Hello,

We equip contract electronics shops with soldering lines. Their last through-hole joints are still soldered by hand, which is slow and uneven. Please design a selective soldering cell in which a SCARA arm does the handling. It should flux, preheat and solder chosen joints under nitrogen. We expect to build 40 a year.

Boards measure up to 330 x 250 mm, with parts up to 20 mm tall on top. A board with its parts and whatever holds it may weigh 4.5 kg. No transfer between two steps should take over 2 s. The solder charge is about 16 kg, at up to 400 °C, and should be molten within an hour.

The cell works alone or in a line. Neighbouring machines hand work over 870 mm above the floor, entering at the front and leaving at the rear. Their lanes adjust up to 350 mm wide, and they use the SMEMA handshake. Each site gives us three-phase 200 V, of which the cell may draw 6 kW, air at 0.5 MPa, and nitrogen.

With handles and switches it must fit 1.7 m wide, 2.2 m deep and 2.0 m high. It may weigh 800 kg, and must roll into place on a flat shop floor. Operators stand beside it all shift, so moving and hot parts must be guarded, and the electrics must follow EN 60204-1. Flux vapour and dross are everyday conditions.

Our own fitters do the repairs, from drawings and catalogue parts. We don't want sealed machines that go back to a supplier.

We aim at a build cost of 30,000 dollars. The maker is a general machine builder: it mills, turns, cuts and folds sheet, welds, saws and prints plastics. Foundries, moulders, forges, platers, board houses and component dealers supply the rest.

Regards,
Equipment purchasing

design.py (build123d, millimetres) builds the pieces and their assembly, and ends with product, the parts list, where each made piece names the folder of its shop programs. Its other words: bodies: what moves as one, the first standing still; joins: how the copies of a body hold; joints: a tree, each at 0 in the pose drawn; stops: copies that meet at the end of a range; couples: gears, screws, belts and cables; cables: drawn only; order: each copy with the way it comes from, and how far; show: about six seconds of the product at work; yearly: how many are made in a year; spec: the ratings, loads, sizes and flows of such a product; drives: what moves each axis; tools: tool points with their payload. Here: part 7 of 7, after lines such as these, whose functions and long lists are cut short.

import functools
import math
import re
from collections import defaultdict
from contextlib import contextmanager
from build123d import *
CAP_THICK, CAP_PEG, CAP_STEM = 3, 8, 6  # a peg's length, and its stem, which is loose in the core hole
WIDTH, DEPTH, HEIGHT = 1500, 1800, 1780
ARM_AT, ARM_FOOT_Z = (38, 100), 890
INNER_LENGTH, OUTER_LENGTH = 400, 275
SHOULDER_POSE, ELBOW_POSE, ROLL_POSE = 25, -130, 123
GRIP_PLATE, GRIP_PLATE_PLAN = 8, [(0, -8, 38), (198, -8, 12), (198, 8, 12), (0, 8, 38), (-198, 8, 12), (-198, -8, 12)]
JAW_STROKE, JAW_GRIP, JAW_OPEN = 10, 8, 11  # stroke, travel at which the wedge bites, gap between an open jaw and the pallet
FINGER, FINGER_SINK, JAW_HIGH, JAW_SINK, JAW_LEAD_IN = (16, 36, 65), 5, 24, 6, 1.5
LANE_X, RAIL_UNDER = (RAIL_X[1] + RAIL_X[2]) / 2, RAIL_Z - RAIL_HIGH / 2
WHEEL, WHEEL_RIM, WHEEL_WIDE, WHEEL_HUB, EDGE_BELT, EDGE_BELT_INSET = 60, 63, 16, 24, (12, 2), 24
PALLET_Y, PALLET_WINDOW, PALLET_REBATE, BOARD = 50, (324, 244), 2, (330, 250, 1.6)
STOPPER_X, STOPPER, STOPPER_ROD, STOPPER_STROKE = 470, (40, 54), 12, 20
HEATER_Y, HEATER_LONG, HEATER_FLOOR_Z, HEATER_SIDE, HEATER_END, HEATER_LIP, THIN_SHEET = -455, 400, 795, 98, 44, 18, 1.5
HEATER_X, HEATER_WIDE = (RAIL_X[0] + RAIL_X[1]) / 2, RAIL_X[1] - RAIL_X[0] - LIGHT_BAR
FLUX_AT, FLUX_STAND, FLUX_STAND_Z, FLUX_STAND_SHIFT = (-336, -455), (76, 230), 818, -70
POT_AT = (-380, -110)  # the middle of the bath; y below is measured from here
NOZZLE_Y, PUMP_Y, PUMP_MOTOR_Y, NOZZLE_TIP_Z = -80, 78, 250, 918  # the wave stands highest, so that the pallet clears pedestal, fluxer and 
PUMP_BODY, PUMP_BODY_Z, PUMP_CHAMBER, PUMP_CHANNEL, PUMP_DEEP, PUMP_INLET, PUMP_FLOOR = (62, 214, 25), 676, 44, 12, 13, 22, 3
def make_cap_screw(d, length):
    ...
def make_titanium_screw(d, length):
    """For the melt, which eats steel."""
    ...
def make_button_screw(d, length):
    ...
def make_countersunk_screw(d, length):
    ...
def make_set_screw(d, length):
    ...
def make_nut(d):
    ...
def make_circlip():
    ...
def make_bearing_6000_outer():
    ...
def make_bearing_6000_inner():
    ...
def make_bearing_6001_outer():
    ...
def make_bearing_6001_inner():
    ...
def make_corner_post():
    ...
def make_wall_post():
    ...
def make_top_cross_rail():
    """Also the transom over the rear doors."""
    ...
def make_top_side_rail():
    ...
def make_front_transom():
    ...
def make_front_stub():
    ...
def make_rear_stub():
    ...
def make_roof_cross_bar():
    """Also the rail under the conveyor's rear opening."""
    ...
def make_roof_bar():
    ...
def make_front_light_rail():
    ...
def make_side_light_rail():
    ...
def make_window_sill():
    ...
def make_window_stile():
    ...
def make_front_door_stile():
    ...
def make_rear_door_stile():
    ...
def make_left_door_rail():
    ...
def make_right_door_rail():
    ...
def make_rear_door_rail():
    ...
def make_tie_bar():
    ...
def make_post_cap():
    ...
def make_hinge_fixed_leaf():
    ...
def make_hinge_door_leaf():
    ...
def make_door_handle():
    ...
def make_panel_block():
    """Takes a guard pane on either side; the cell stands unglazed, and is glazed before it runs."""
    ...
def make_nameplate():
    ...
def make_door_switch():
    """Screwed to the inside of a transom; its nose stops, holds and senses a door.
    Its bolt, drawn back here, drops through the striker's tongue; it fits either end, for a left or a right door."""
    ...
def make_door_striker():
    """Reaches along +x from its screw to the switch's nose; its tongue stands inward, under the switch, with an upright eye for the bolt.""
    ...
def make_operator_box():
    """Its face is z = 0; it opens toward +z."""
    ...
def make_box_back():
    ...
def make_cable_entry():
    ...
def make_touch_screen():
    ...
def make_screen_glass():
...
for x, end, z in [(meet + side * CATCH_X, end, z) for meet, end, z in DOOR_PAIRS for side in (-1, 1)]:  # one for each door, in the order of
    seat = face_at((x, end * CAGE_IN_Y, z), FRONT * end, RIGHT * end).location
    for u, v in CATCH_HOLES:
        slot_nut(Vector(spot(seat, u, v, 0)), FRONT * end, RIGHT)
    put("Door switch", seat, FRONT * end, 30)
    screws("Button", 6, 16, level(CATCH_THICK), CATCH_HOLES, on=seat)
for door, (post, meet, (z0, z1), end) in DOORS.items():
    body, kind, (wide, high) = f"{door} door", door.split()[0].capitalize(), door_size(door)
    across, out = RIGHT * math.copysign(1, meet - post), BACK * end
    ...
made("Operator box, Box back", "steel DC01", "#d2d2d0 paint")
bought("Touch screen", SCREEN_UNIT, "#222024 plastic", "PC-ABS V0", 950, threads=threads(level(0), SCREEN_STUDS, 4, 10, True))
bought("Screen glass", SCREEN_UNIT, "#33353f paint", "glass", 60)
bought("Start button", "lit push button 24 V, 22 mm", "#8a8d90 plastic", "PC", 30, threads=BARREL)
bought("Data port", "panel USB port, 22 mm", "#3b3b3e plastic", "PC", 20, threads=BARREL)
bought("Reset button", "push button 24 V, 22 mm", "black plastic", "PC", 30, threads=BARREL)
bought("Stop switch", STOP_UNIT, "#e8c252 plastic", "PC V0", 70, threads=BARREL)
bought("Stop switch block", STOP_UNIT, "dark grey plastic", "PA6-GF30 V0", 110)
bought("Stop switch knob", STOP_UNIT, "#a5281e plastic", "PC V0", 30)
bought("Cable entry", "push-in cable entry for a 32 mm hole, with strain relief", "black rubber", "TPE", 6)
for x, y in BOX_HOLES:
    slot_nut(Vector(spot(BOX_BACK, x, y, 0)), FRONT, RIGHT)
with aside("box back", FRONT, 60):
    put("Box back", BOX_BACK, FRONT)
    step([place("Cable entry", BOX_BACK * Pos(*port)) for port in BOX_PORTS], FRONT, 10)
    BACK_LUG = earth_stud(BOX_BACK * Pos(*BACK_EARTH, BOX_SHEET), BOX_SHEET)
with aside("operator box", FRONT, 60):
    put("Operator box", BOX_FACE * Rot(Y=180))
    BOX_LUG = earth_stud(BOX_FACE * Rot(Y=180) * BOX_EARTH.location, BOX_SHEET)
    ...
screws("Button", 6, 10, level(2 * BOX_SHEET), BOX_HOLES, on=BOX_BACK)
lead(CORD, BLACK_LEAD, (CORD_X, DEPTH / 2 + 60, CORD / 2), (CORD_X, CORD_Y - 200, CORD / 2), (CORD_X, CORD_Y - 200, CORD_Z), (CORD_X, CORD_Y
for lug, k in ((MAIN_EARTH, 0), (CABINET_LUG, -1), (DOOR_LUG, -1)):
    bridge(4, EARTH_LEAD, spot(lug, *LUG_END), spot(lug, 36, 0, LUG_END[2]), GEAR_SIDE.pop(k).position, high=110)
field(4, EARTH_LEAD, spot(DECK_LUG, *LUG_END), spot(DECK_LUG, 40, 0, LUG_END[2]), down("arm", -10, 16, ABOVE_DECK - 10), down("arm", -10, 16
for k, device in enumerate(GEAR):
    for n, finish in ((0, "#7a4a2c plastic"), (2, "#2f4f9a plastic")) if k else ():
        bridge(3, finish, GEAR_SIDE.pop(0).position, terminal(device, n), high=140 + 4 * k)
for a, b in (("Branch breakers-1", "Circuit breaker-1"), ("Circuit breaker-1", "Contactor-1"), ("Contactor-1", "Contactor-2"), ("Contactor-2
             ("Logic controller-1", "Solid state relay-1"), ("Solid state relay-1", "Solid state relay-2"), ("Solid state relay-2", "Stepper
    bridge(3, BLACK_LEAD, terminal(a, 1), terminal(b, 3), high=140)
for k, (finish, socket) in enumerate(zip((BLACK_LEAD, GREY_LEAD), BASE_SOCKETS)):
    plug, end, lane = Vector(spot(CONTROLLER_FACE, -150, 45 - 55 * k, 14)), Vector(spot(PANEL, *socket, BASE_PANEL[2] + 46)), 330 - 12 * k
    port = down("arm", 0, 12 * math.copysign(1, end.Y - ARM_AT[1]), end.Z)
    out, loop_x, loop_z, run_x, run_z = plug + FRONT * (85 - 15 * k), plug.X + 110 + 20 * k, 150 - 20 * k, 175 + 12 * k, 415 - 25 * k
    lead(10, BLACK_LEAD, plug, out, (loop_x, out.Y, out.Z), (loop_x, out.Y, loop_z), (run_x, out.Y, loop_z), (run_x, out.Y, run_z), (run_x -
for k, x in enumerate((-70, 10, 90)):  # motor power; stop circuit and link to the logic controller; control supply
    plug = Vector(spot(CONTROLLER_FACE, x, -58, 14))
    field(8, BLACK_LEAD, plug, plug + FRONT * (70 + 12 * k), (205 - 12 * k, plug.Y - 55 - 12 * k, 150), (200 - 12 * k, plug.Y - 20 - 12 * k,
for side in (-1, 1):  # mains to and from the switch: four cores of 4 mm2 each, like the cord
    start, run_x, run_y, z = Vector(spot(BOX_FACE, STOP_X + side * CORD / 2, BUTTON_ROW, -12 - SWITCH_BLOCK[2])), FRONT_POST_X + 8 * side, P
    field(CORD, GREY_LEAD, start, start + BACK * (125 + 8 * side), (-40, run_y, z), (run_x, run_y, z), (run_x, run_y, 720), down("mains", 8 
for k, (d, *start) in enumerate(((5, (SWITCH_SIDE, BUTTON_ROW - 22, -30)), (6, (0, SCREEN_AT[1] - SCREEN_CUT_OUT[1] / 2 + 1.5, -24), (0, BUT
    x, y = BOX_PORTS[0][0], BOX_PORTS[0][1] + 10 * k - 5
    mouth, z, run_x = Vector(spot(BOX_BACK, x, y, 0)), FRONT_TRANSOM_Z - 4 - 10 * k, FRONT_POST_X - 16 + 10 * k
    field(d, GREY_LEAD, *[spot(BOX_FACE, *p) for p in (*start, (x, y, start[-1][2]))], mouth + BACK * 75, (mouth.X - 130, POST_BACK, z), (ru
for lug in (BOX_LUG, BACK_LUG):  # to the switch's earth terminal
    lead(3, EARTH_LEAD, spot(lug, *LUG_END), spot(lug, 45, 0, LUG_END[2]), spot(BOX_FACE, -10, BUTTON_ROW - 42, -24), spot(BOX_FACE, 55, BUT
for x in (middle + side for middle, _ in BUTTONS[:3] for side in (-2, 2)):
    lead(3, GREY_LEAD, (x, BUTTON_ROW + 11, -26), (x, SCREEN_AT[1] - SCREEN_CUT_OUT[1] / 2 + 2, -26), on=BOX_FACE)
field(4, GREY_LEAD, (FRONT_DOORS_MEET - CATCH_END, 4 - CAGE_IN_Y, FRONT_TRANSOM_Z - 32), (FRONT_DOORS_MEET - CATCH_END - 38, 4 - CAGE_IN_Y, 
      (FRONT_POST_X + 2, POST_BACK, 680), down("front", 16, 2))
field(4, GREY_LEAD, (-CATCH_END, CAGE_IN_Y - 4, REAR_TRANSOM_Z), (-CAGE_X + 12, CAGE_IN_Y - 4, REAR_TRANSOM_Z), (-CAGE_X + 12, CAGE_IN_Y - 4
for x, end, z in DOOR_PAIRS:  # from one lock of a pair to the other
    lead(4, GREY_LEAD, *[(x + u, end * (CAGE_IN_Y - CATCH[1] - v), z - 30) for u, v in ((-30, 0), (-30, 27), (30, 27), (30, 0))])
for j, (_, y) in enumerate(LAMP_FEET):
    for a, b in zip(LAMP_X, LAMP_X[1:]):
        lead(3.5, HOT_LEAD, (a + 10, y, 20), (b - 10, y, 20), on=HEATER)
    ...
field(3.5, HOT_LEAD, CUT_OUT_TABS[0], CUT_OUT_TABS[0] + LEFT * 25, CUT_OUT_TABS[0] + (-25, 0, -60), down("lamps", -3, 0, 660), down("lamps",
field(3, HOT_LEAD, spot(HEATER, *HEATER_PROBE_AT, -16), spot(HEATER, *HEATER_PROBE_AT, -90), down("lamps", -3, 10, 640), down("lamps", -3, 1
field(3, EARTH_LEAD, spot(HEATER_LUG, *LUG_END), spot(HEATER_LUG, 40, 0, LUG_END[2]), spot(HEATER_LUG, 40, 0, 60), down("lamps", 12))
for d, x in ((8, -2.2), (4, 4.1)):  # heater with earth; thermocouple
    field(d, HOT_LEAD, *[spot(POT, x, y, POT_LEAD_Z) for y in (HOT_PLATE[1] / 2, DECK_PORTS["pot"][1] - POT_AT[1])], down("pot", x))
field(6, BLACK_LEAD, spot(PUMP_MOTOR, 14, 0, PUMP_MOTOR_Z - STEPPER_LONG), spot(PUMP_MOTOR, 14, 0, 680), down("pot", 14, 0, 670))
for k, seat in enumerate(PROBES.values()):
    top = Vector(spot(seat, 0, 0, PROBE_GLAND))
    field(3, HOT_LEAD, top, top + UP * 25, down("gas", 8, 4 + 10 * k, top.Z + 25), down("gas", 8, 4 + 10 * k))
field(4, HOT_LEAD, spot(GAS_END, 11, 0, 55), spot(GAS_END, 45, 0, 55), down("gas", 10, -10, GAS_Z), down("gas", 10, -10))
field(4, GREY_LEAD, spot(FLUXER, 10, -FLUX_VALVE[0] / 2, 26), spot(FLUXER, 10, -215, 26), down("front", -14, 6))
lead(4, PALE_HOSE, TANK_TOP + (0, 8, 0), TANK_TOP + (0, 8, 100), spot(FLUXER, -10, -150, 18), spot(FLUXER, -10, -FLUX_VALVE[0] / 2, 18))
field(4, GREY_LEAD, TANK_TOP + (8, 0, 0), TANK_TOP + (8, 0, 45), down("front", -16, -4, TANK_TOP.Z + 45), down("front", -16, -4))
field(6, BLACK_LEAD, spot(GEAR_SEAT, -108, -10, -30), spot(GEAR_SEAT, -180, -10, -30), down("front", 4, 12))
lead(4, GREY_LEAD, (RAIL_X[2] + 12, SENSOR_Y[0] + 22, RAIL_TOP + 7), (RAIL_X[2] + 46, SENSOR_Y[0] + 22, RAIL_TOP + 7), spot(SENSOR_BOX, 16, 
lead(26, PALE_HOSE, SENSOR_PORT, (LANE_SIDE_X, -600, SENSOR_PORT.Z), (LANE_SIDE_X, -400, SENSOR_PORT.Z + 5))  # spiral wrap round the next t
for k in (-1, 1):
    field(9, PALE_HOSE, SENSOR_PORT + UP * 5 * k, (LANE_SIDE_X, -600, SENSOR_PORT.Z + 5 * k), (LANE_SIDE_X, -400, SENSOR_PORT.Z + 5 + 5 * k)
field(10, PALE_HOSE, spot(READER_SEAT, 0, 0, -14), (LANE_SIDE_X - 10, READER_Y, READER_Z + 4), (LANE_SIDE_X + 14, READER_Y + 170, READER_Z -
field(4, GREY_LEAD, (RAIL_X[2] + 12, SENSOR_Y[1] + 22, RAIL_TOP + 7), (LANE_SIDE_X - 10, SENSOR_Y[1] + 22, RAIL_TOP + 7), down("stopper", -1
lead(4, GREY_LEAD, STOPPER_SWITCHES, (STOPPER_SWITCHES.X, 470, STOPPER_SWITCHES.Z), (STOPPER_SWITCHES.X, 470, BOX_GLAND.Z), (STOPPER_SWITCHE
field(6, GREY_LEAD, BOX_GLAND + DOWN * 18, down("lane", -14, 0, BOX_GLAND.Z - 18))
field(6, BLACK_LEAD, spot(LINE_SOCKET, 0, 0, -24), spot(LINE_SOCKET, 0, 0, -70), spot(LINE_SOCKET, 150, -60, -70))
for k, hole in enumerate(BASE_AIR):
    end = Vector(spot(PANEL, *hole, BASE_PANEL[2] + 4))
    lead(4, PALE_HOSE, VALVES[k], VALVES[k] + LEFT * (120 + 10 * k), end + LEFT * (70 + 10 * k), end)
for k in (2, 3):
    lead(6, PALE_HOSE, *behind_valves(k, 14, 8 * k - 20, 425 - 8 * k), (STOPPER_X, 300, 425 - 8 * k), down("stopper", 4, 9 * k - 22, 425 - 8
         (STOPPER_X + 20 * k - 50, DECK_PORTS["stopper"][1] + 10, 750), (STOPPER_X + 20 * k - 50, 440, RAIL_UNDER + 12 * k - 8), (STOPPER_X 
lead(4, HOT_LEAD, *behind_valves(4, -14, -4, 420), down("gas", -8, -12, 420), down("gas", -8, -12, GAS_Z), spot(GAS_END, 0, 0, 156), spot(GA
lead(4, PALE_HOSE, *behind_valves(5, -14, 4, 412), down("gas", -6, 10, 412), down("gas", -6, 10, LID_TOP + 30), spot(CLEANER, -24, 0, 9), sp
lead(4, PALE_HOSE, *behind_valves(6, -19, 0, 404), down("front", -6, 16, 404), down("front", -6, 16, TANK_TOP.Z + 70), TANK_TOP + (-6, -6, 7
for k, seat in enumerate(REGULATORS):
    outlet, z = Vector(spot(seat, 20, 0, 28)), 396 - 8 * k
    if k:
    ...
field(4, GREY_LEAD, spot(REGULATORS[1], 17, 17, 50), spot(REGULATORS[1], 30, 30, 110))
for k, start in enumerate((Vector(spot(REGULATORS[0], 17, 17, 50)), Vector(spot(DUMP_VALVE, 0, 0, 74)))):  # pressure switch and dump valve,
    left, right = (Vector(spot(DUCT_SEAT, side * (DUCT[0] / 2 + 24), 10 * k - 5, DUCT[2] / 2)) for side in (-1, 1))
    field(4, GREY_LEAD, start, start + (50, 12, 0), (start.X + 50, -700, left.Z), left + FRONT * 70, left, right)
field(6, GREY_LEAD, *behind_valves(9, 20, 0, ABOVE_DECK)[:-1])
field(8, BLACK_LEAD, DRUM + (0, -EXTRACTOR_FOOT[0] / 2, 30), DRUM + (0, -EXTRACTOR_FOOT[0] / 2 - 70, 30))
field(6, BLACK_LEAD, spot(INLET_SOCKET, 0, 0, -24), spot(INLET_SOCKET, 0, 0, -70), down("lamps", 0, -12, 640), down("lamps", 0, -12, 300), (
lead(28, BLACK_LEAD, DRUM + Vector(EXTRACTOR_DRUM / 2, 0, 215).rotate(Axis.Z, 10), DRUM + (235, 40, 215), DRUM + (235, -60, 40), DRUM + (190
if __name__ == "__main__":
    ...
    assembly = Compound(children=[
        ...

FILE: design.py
        *copies("Arm cover", make_arm_cover()),  # Arm cover
        *copies("Threaded insert", make_threaded_insert()),  # Threaded insert
        *copies("Cap screw M4x65", make_cap_screw(4, 65)),  # Cap screw M4x65
        *copies("User plate", make_user_plate()),  # User plate
        *copies("Arm lamp", make_arm_lamp()),  # Arm lamp
        *copies("Lead bush", make_lead_bush()),  # Lead bush
        *copies("Service hatch", make_service_hatch()),  # Service hatch
        *copies("Gripper plate", make_gripper_plate()),  # Gripper plate
        *copies("Gripper hub", make_gripper_hub()),  # Gripper hub
        *copies("Rest post", make_rest_post()),  # Rest post
        *copies("Cap screw M6x16", make_cap_screw(6, 16)),  # Cap screw M6x16
        *copies("Grip pin", make_grip_pin()),  # Grip pin
        *copies("Diamond pin", make_diamond_pin()),  # Diamond pin
        *copies("Jaw slide", make_jaw_slide()),  # Jaw slide
        *copies("Jaw slide table", make_jaw_slide_table()),  # Jaw slide table
        *copies("Cap screw M4x14", make_cap_screw(4, 14)),  # Cap screw M4x14
        *copies("Finger", make_finger()),  # Finger
        *copies("Jaw", make_jaw()),  # Jaw
        *copies("Set screw M5x12", make_set_screw(5, 12)),  # Set screw M5x12
        *copies("Front stand", make_front_stand()),  # Front stand
        *copies("Rear stand", make_rear_stand()),  # Rear stand
        *copies("Terminal box", make_terminal_box()),  # Terminal box
        *copies("Button screw M5x12", make_button_screw(5, 12)),  # Button screw M5x12
        *copies("Conveyor rail", make_conveyor_rail()),  # Conveyor rail
        *copies("Belt guide", make_belt_guide()),  # Belt guide
        *copies("Idler pin", make_idler_pin()),  # Idler pin
        *copies("Bearing 6000 outer", make_bearing_6000_outer()),  # Bearing 6000 outer
        *copies("Bearing 6000 inner", make_bearing_6000_inner()),  # Bearing 6000 inner
        *copies("Idler wheel", make_idler_wheel()),  # Idler wheel
        *copies("Circlip", make_circlip()),  # Circlip
        *copies("Idler washer", make_idler_washer()),  # Idler washer
        *copies("Button screw M6x35", make_button_screw(6, 35)),  # Button screw M6x35
        *copies("Cap screw M6x12", make_cap_screw(6, 12)),  # Cap screw M6x12
        *copies("Rail leg", make_rail_leg()),  # Rail leg
        *copies("Short rail", make_short_rail()),  # Short rail
        *copies("Drive shaft", make_drive_shaft()),  # Drive shaft
        *copies("Drive wheel", make_drive_wheel()),  # Drive wheel
        *copies("Set screw M5x6", make_set_screw(5, 6)),  # Set screw M5x6
        *copies("Rail end", make_rail_end()),  # Rail end
        *copies("Bearing 6001 outer", make_bearing_6001_outer()),  # Bearing 6001 outer
        *copies("Bearing 6001 inner", make_bearing_6001_inner()),  # Bearing 6001 inner
        *copies("Conveyor motor", make_conveyor_motor()),  # Conveyor motor
        *copies("Conveyor motor shaft", make_conveyor_motor_shaft()),  # Conveyor motor shaft
        *copies("Cap screw M8x55", make_cap_screw(8, 55)),  # Cap screw M8x55
        *copies("Edge belt", make_edge_belt()),  # Edge belt
        *copies("Stopper", make_stopper()),  # Stopper
        *copies("Stopper rod", make_stopper_rod()),  # Stopper rod
        *copies("Pallet sensor", make_pallet_sensor()),  # Pallet sensor
        *copies("Sensor box", make_sensor_box()),  # Sensor box
        *copies("Reader bracket", make_reader_bracket()),  # Reader bracket
        *copies("Code reader", make_code_reader()),  # Code reader
        *copies("Ring nut", make_ring_nut()),  # Ring nut
        *copies("Socket bracket", make_socket_bracket()),  # Socket bracket
        *copies("Line socket", make_line_socket()),  # Line socket
        *copies("Pallet", make_pallet()),  # Pallet
        *copies("Grip bar", make_grip_bar()),  # Grip bar
        *copies("Countersunk screw M4x12", make_countersunk_screw(4, 12)),  # Countersunk screw M4x12
        *copies("Work board", make_work_board()),  # Work board
        *copies("Turn clamp", make_turn_clamp()),  # Turn clamp
        *copies("Preheater trough", make_preheater_trough()),  # Preheater trough
        *copies("Quartz lamp", make_quartz_lamp()),  # Quartz lamp
        *copies("Grommet", make_grommet()),  # Grommet
        *copies("Thermal cut-out", make_thermal_cut_out()),  # Thermal cut-out
        *copies("Preheater probe", make_preheater_probe()),  # Preheater probe
        *copies("Lamp pane", make_lamp_pane()),  # Lamp pane
        *copies("Lamp guard", make_lamp_guard()),  # Lamp guard
        *copies("Nut M4", make_nut(4)),  # Nut M4
        *copies("Button screw M6x8", make_button_screw(6, 8)),  # Button screw M6x8
        *copies("Flux stand", make_flux_stand()),  # Flux stand
        *copies("Flux valve", make_flux_valve()),  # Flux valve
        *copies("Flux cup", make_flux_cup()),  # Flux cup
        *copies("Flux nozzle", make_flux_nozzle()),  # Flux nozzle
        *copies("Flux tank", make_flux_tank()),  # Flux tank
        *copies("Spill tray", make_spill_tray()),  # Spill tray
        *copies("Tray end", make_tray_end()),  # Tray end
        *copies("Pot liner", make_pot_liner()),  # Pot liner
        *copies("Pot post", make_pot_post()),  # Pot post
        *copies("Pot jacket", make_pot_jacket()),  # Pot jacket
        *copies("Solder bath", make_solder_bath()),  # Solder bath
        *copies("Heating plate", make_heating_plate()),  # Heating plate
        *copies("Pot top plate", make_pot_top_plate()),  # Pot top plate
        *copies("Countersunk screw M5x14", make_countersunk_screw(5, 14)),  # Countersunk screw M5x14
        *copies("Pump plate", make_pump_plate()),  # Pump plate
        *copies("Pump column", make_pump_column()),  # Pump column
        *copies("Pump body", make_pump_body()),  # Pump body
        *copies("Titanium screw M4x12", make_titanium_screw(4, 12)),  # Titanium screw M4x12
        *copies("Pump shaft", make_pump_shaft()),  # Pump shaft
        *copies("Pump bearing outer", make_pump_bearing_outer()),  # Pump bearing outer
        *copies("Pump bearing inner", make_pump_bearing_inner()),  # Pump bearing inner
        *copies("Bearing spacer", make_bearing_spacer()),  # Bearing spacer
        *copies("Impeller", make_impeller()),  # Impeller
        *copies("Pump floor", make_pump_floor()),  # Pump floor
        *copies("Riser", make_riser()),  # Riser
        *copies("Pump motor post", make_pump_motor_post()),  # Pump motor post
        *copies("Pump motor plate", make_pump_motor_plate()),  # Pump motor plate
        *copies("Pump motor", make_pump_motor()),  # Pump motor
        *copies("Pump motor rotor", make_pump_motor_rotor()),  # Pump motor rotor
        *copies("Cap screw M5x50", make_cap_screw(5, 50)),  # Cap screw M5x50
        *copies("Pump pulley", make_pump_pulley()),  # Pump pulley
        *copies("Set screw M4x6", make_set_screw(4, 6)),  # Set screw M4x6
        *copies("Pump motor pulley", make_pump_motor_pulley()),  # Pump motor pulley
        *copies("Pump belt", make_pump_belt()),  # Pump belt
        *copies("Solder nozzle", make_solder_nozzle()),  # Solder nozzle
        *copies("Pot lid", make_pot_lid()),  # Pot lid
        *copies("Gas diffuser", make_gas_diffuser()),  # Gas diffuser
        *copies("Gas collar", make_gas_collar()),  # Gas collar
        *copies("Gas heater", make_gas_heater()),  # Gas heater
        *copies("Gas hood", make_gas_hood()),  # Gas hood
        *copies("Cleaner elbow", make_cleaner_elbow()),  # Cleaner elbow
        *copies("Cleaning jet", make_cleaning_jet()),  # Cleaning jet
        *copies("Melt probe", make_melt_probe()),  # Melt probe
        *copies("Level probe", make_level_probe()),  # Level probe
        *copies("Fill cap", make_fill_cap()),  # Fill cap
        *copies("Cap knob", make_cap_knob()),  # Cap knob
        *copies("Pump guard", make_pump_guard()),  # Pump guard
        *copies("Hose spigot", make_hose_spigot()),  # Hose spigot
        *copies("Button screw M4x6", make_button_screw(4, 6)),  # Button screw M4x6
        *copies("Corner post", make_corner_post()),  # Corner post
        *copies("Post cap", make_post_cap()),  # Post cap
        *copies("Wall post", make_wall_post()),  # Wall post
        *copies("Front light rail", make_front_light_rail()),  # Front light rail
        *copies("Front transom", make_front_transom()),  # Front transom
        *copies("Front stub", make_front_stub()),  # Front stub
        *copies("Roof cross bar", make_roof_cross_bar()),  # Roof cross bar
        *copies("Top cross rail", make_top_cross_rail()),  # Top cross rail
        *copies("Rear stub", make_rear_stub()),  # Rear stub
        *copies("Side light rail", make_side_light_rail()),  # Side light rail
        *copies("Window sill", make_window_sill()),  # Window sill

        *copies("Window stile", make_window_stile()),  # Window stile
        *copies("Top side rail", make_top_side_rail()),  # Top side rail
        *copies("Roof bar", make_roof_bar()),  # Roof bar
        *copies("Tie bar", make_tie_bar()),  # Tie bar
        *copies("Panel block", make_panel_block()),  # Panel block
        *copies("Nameplate", make_nameplate()),  # Nameplate
        *copies("Door switch", make_door_switch()),  # Door switch
        *copies("Button screw M6x16", make_button_screw(6, 16)),  # Button screw M6x16
        *copies("Front door stile", make_front_door_stile()),  # Front door stile
        *copies("Left door rail", make_left_door_rail()),  # Left door rail
        *copies("Door handle", make_door_handle()),  # Door handle
        *copies("Door striker", make_door_striker()),  # Door striker
        *copies("Hinge fixed leaf", make_hinge_fixed_leaf()),  # Hinge fixed leaf
        *copies("Hinge door leaf", make_hinge_door_leaf()),  # Hinge door leaf
        *copies("Right door rail", make_right_door_rail()),  # Right door rail
        *copies("Rear door stile", make_rear_door_stile()),  # Rear door stile
        *copies("Rear door rail", make_rear_door_rail()),  # Rear door rail
        *copies("Box back", make_box_back()),  # Box back
        *copies("Cable entry", make_cable_entry()),  # Cable entry
        *copies("Operator box", make_operator_box()),  # Operator box
        *copies("Screen glass", make_screen_glass()),  # Screen glass
        *copies("Touch screen", make_touch_screen()),  # Touch screen
        *copies("Start button", make_start_button()),  # Start button
        *copies("Data port", make_data_port()),  # Data port
        *copies("Reset button", make_reset_button()),  # Reset button
        *copies("Stop switch", make_stop_switch()),  # Stop switch
        *copies("Stop switch knob", make_stop_switch_knob()),  # Stop switch knob
        *copies("Stop switch block", make_stop_switch_block()),  # Stop switch block
    ])

def over(x, y, heading):
    """Joint values that put the quill over a point, with the gripper along a heading."""
    dx, dy = x - ARM_AT[0], y - ARM_AT[1]
    elbow = -math.acos((dx * dx + dy * dy - INNER_LENGTH ** 2 - OUTER_LENGTH ** 2) / (2 * INNER_LENGTH * OUTER_LENGTH))
    shoulder = math.atan2(dy, dx) - math.atan2(OUTER_LENGTH * math.sin(elbow), INNER_LENGTH + OUTER_LENGTH * math.cos(elbow))
    return {"shoulder": round(math.degrees(shoulder) - SHOULDER_POSE, 3), "elbow": round(math.degrees(elbow) - ELBOW_POSE, 3), "roll": round(heading - math.degrees(shoulder + elbow) - ROLL_POSE, 3)}


def jaws(travel):
    return {"right jaw": travel, "left jaw": travel}


def conveyed(travel):
    return {"pallet": travel, "drive shaft": round(-math.degrees(travel / (WHEEL / 2 + EDGE_BELT[1])))}


# The board's underside lies at 1061 + lift: 40 over the flux jet, 80 over the lamps, 2 over the nozzle's tip.
PICK_LIFT, CARRY_LIFT, FLUX_LIFT, HEAT_LIFT, DIP_LIFT = -190, -110, -131, -156, -141
WAVE_AT = (POT_AT[0], POT_AT[1] + NOZZLE_Y)
SHOW = [
    {"move": conveyed(-600), "seconds": 0.4},
    {"move": {**conveyed(0), **over(LANE_X, PALLET_Y, 90)}, "seconds": 0.7},
    {"move": {"lift": PICK_LIFT}, "seconds": 0.3},
    {"move": jaws(JAW_GRIP), "seconds": 0.15},
    {"move": jaws(0), "seconds": 0.15},
    {"move": {"lift": CARRY_LIFT}, "seconds": 0.2},
    {"move": over(FLUX_AT[0] + 110, FLUX_AT[1] + 60, 0), "seconds": 0.7},
    {"move": {"lift": FLUX_LIFT}, "seconds": 0.1},
    {"move": over(FLUX_AT[0] + 20, FLUX_AT[1] + 60, 0), "seconds": 0.3},
    {"move": over(HEATER_X, HEATER_Y, -90), "seconds": 0.4},  # long side along the lamps
    {"move": {"lift": HEAT_LIFT}, "seconds": 0.15},
    {"move": {"lift": CARRY_LIFT}, "seconds": 0.15},
    {"move": {**over(WAVE_AT[0] + 20, WAVE_AT[1] - 110, -90), "pump": -720}, "seconds": 0.5},
    {"move": {"lift": DIP_LIFT, "pump": -1080}, "seconds": 0.15},
    {"move": {**over(WAVE_AT[0] + 20, WAVE_AT[1] - 20, -90), "pump": -1800}, "seconds": 0.5},
    {"move": {"lift": CARRY_LIFT}, "seconds": 0.15},
    {"move": over(LANE_X, PALLET_Y, 90), "seconds": 0.8},
    {"move": {"lift": PICK_LIFT}, "seconds": 0.2},
    {"move": {"lift": 0, "stopper": -STOPPER_STROKE}, "seconds": 0.3},
    {"move": {"shoulder": 0, "elbow": 0, "roll": 0, **conveyed(450)}, "seconds": 0.6}]

product = {
    "name": "SCARA selective soldering cell",
    "yearly": 40,
    "pieces": {name: PIECES[name] for name in PLACES},
    "bodies": BODIES,
    "joins": JOINS,
    "joints": JOINTS,
    "stops": STOPS,
    "couples": COUPLES,
    "drives": DRIVES,
    "tools": [{"on": "Gripper plate-1", "at": spot(HAND, 0, 0, -GRIP_PLATE - FINGER[2] - JAW_HIGH), "payload_kg": 4.5}],
    # Rails. A: 200 V 3~ 25 A from the shop, through main switch and breaker, in 4 mm2. B: A behind both contactors, which the safety relay holds.
    #   C: 24 V 10 A from the power supply on A. D: C behind the contactors' fourth poles. E: 24 V 2 A from the arm controller's control supply on A.
    # Branch breakers: arm controller 10 A, lamps 16 A, bath and gas heater 16 A, power supply and the controller's control supply 6 A, extractor 6 A.
    # Shoulder (400 W, 2.8 A, peak 8.4 A), elbow (200 W, 1.6 A, 4.8 A), lift and roll (100 W, 1 A, 3 A): the controller's four amplifiers on B,
    #   by the black arm cable, the power socket (8 A a pin) and a black lead each.
    # Their encoders: the controller's inputs, by the grey arm cable, the signal socket and a grey lead each; the cell board backs them up with 3.4 V.
    # Lift and roll brake (0.25 A each), their release button with lamp, jaw switches: link board on E, by one grey lead in the conduit. E stays on with a door open.
    # Conveyor and pump steppers (2.8 A): one 4.2 A driver each on D, by a black lead each.
    # Lamps (10 A) on B, through their cut-out, and bath (10 A) on A: one 20 A solid state relay each. The logic controller's two PID loops read the preheater's probe
    #   and the melt probe; the heating plate's own thermocouple is a limit. Gas heater (0.75 A) on A, by its own thermostat.
    # Extractor and its fan (2 A): A, so that it runs whenever the bath is heated.
    # Dump valve, valve terminal and flux jet: the logic controller's outputs on D. Level and pressure switches, sensors, code reader, both line sockets, screen, buttons: its inputs on C.
    # Door locks: the logic controller's outputs on C, which free them once the arm's controller reports standstill.
    # Stop switch and the four door switches, in series: two channels of the safety relay. Dropping B and D stops every motor, both brakes fall in, the air is vented,
    #   and flux and cleaning jet shut; the hood keeps its nitrogen, and the jaws' wedges the pallet.
    # Earth: a lug of their own on control plate, cabinet, its door, deck, preheater, operator box, its back and the outer link; motors, heaters and controller by their cables.
    "cables": CABLES,
    "order": STEPS[0],
    "show": SHOW,
    "spec": {"grams": 700000, "size": [WIDTH, None, HEIGHT + CAP_THICK], "volts": 200, "watts": 6000, "hot": {"Heating plate-1": 400, "Gas heater-1": 300},
             "flows": [{"of": "solder", "bar": 0.3, "in": spot(PUMP, PUMP_INLET / 4, 0, PUMP_BODY_Z - PUMP_FLOOR / 2), "out": spot(NOZZLE, 0, 0, NOZZLE_TIP_Z - 2), "bore": 5}]},
}
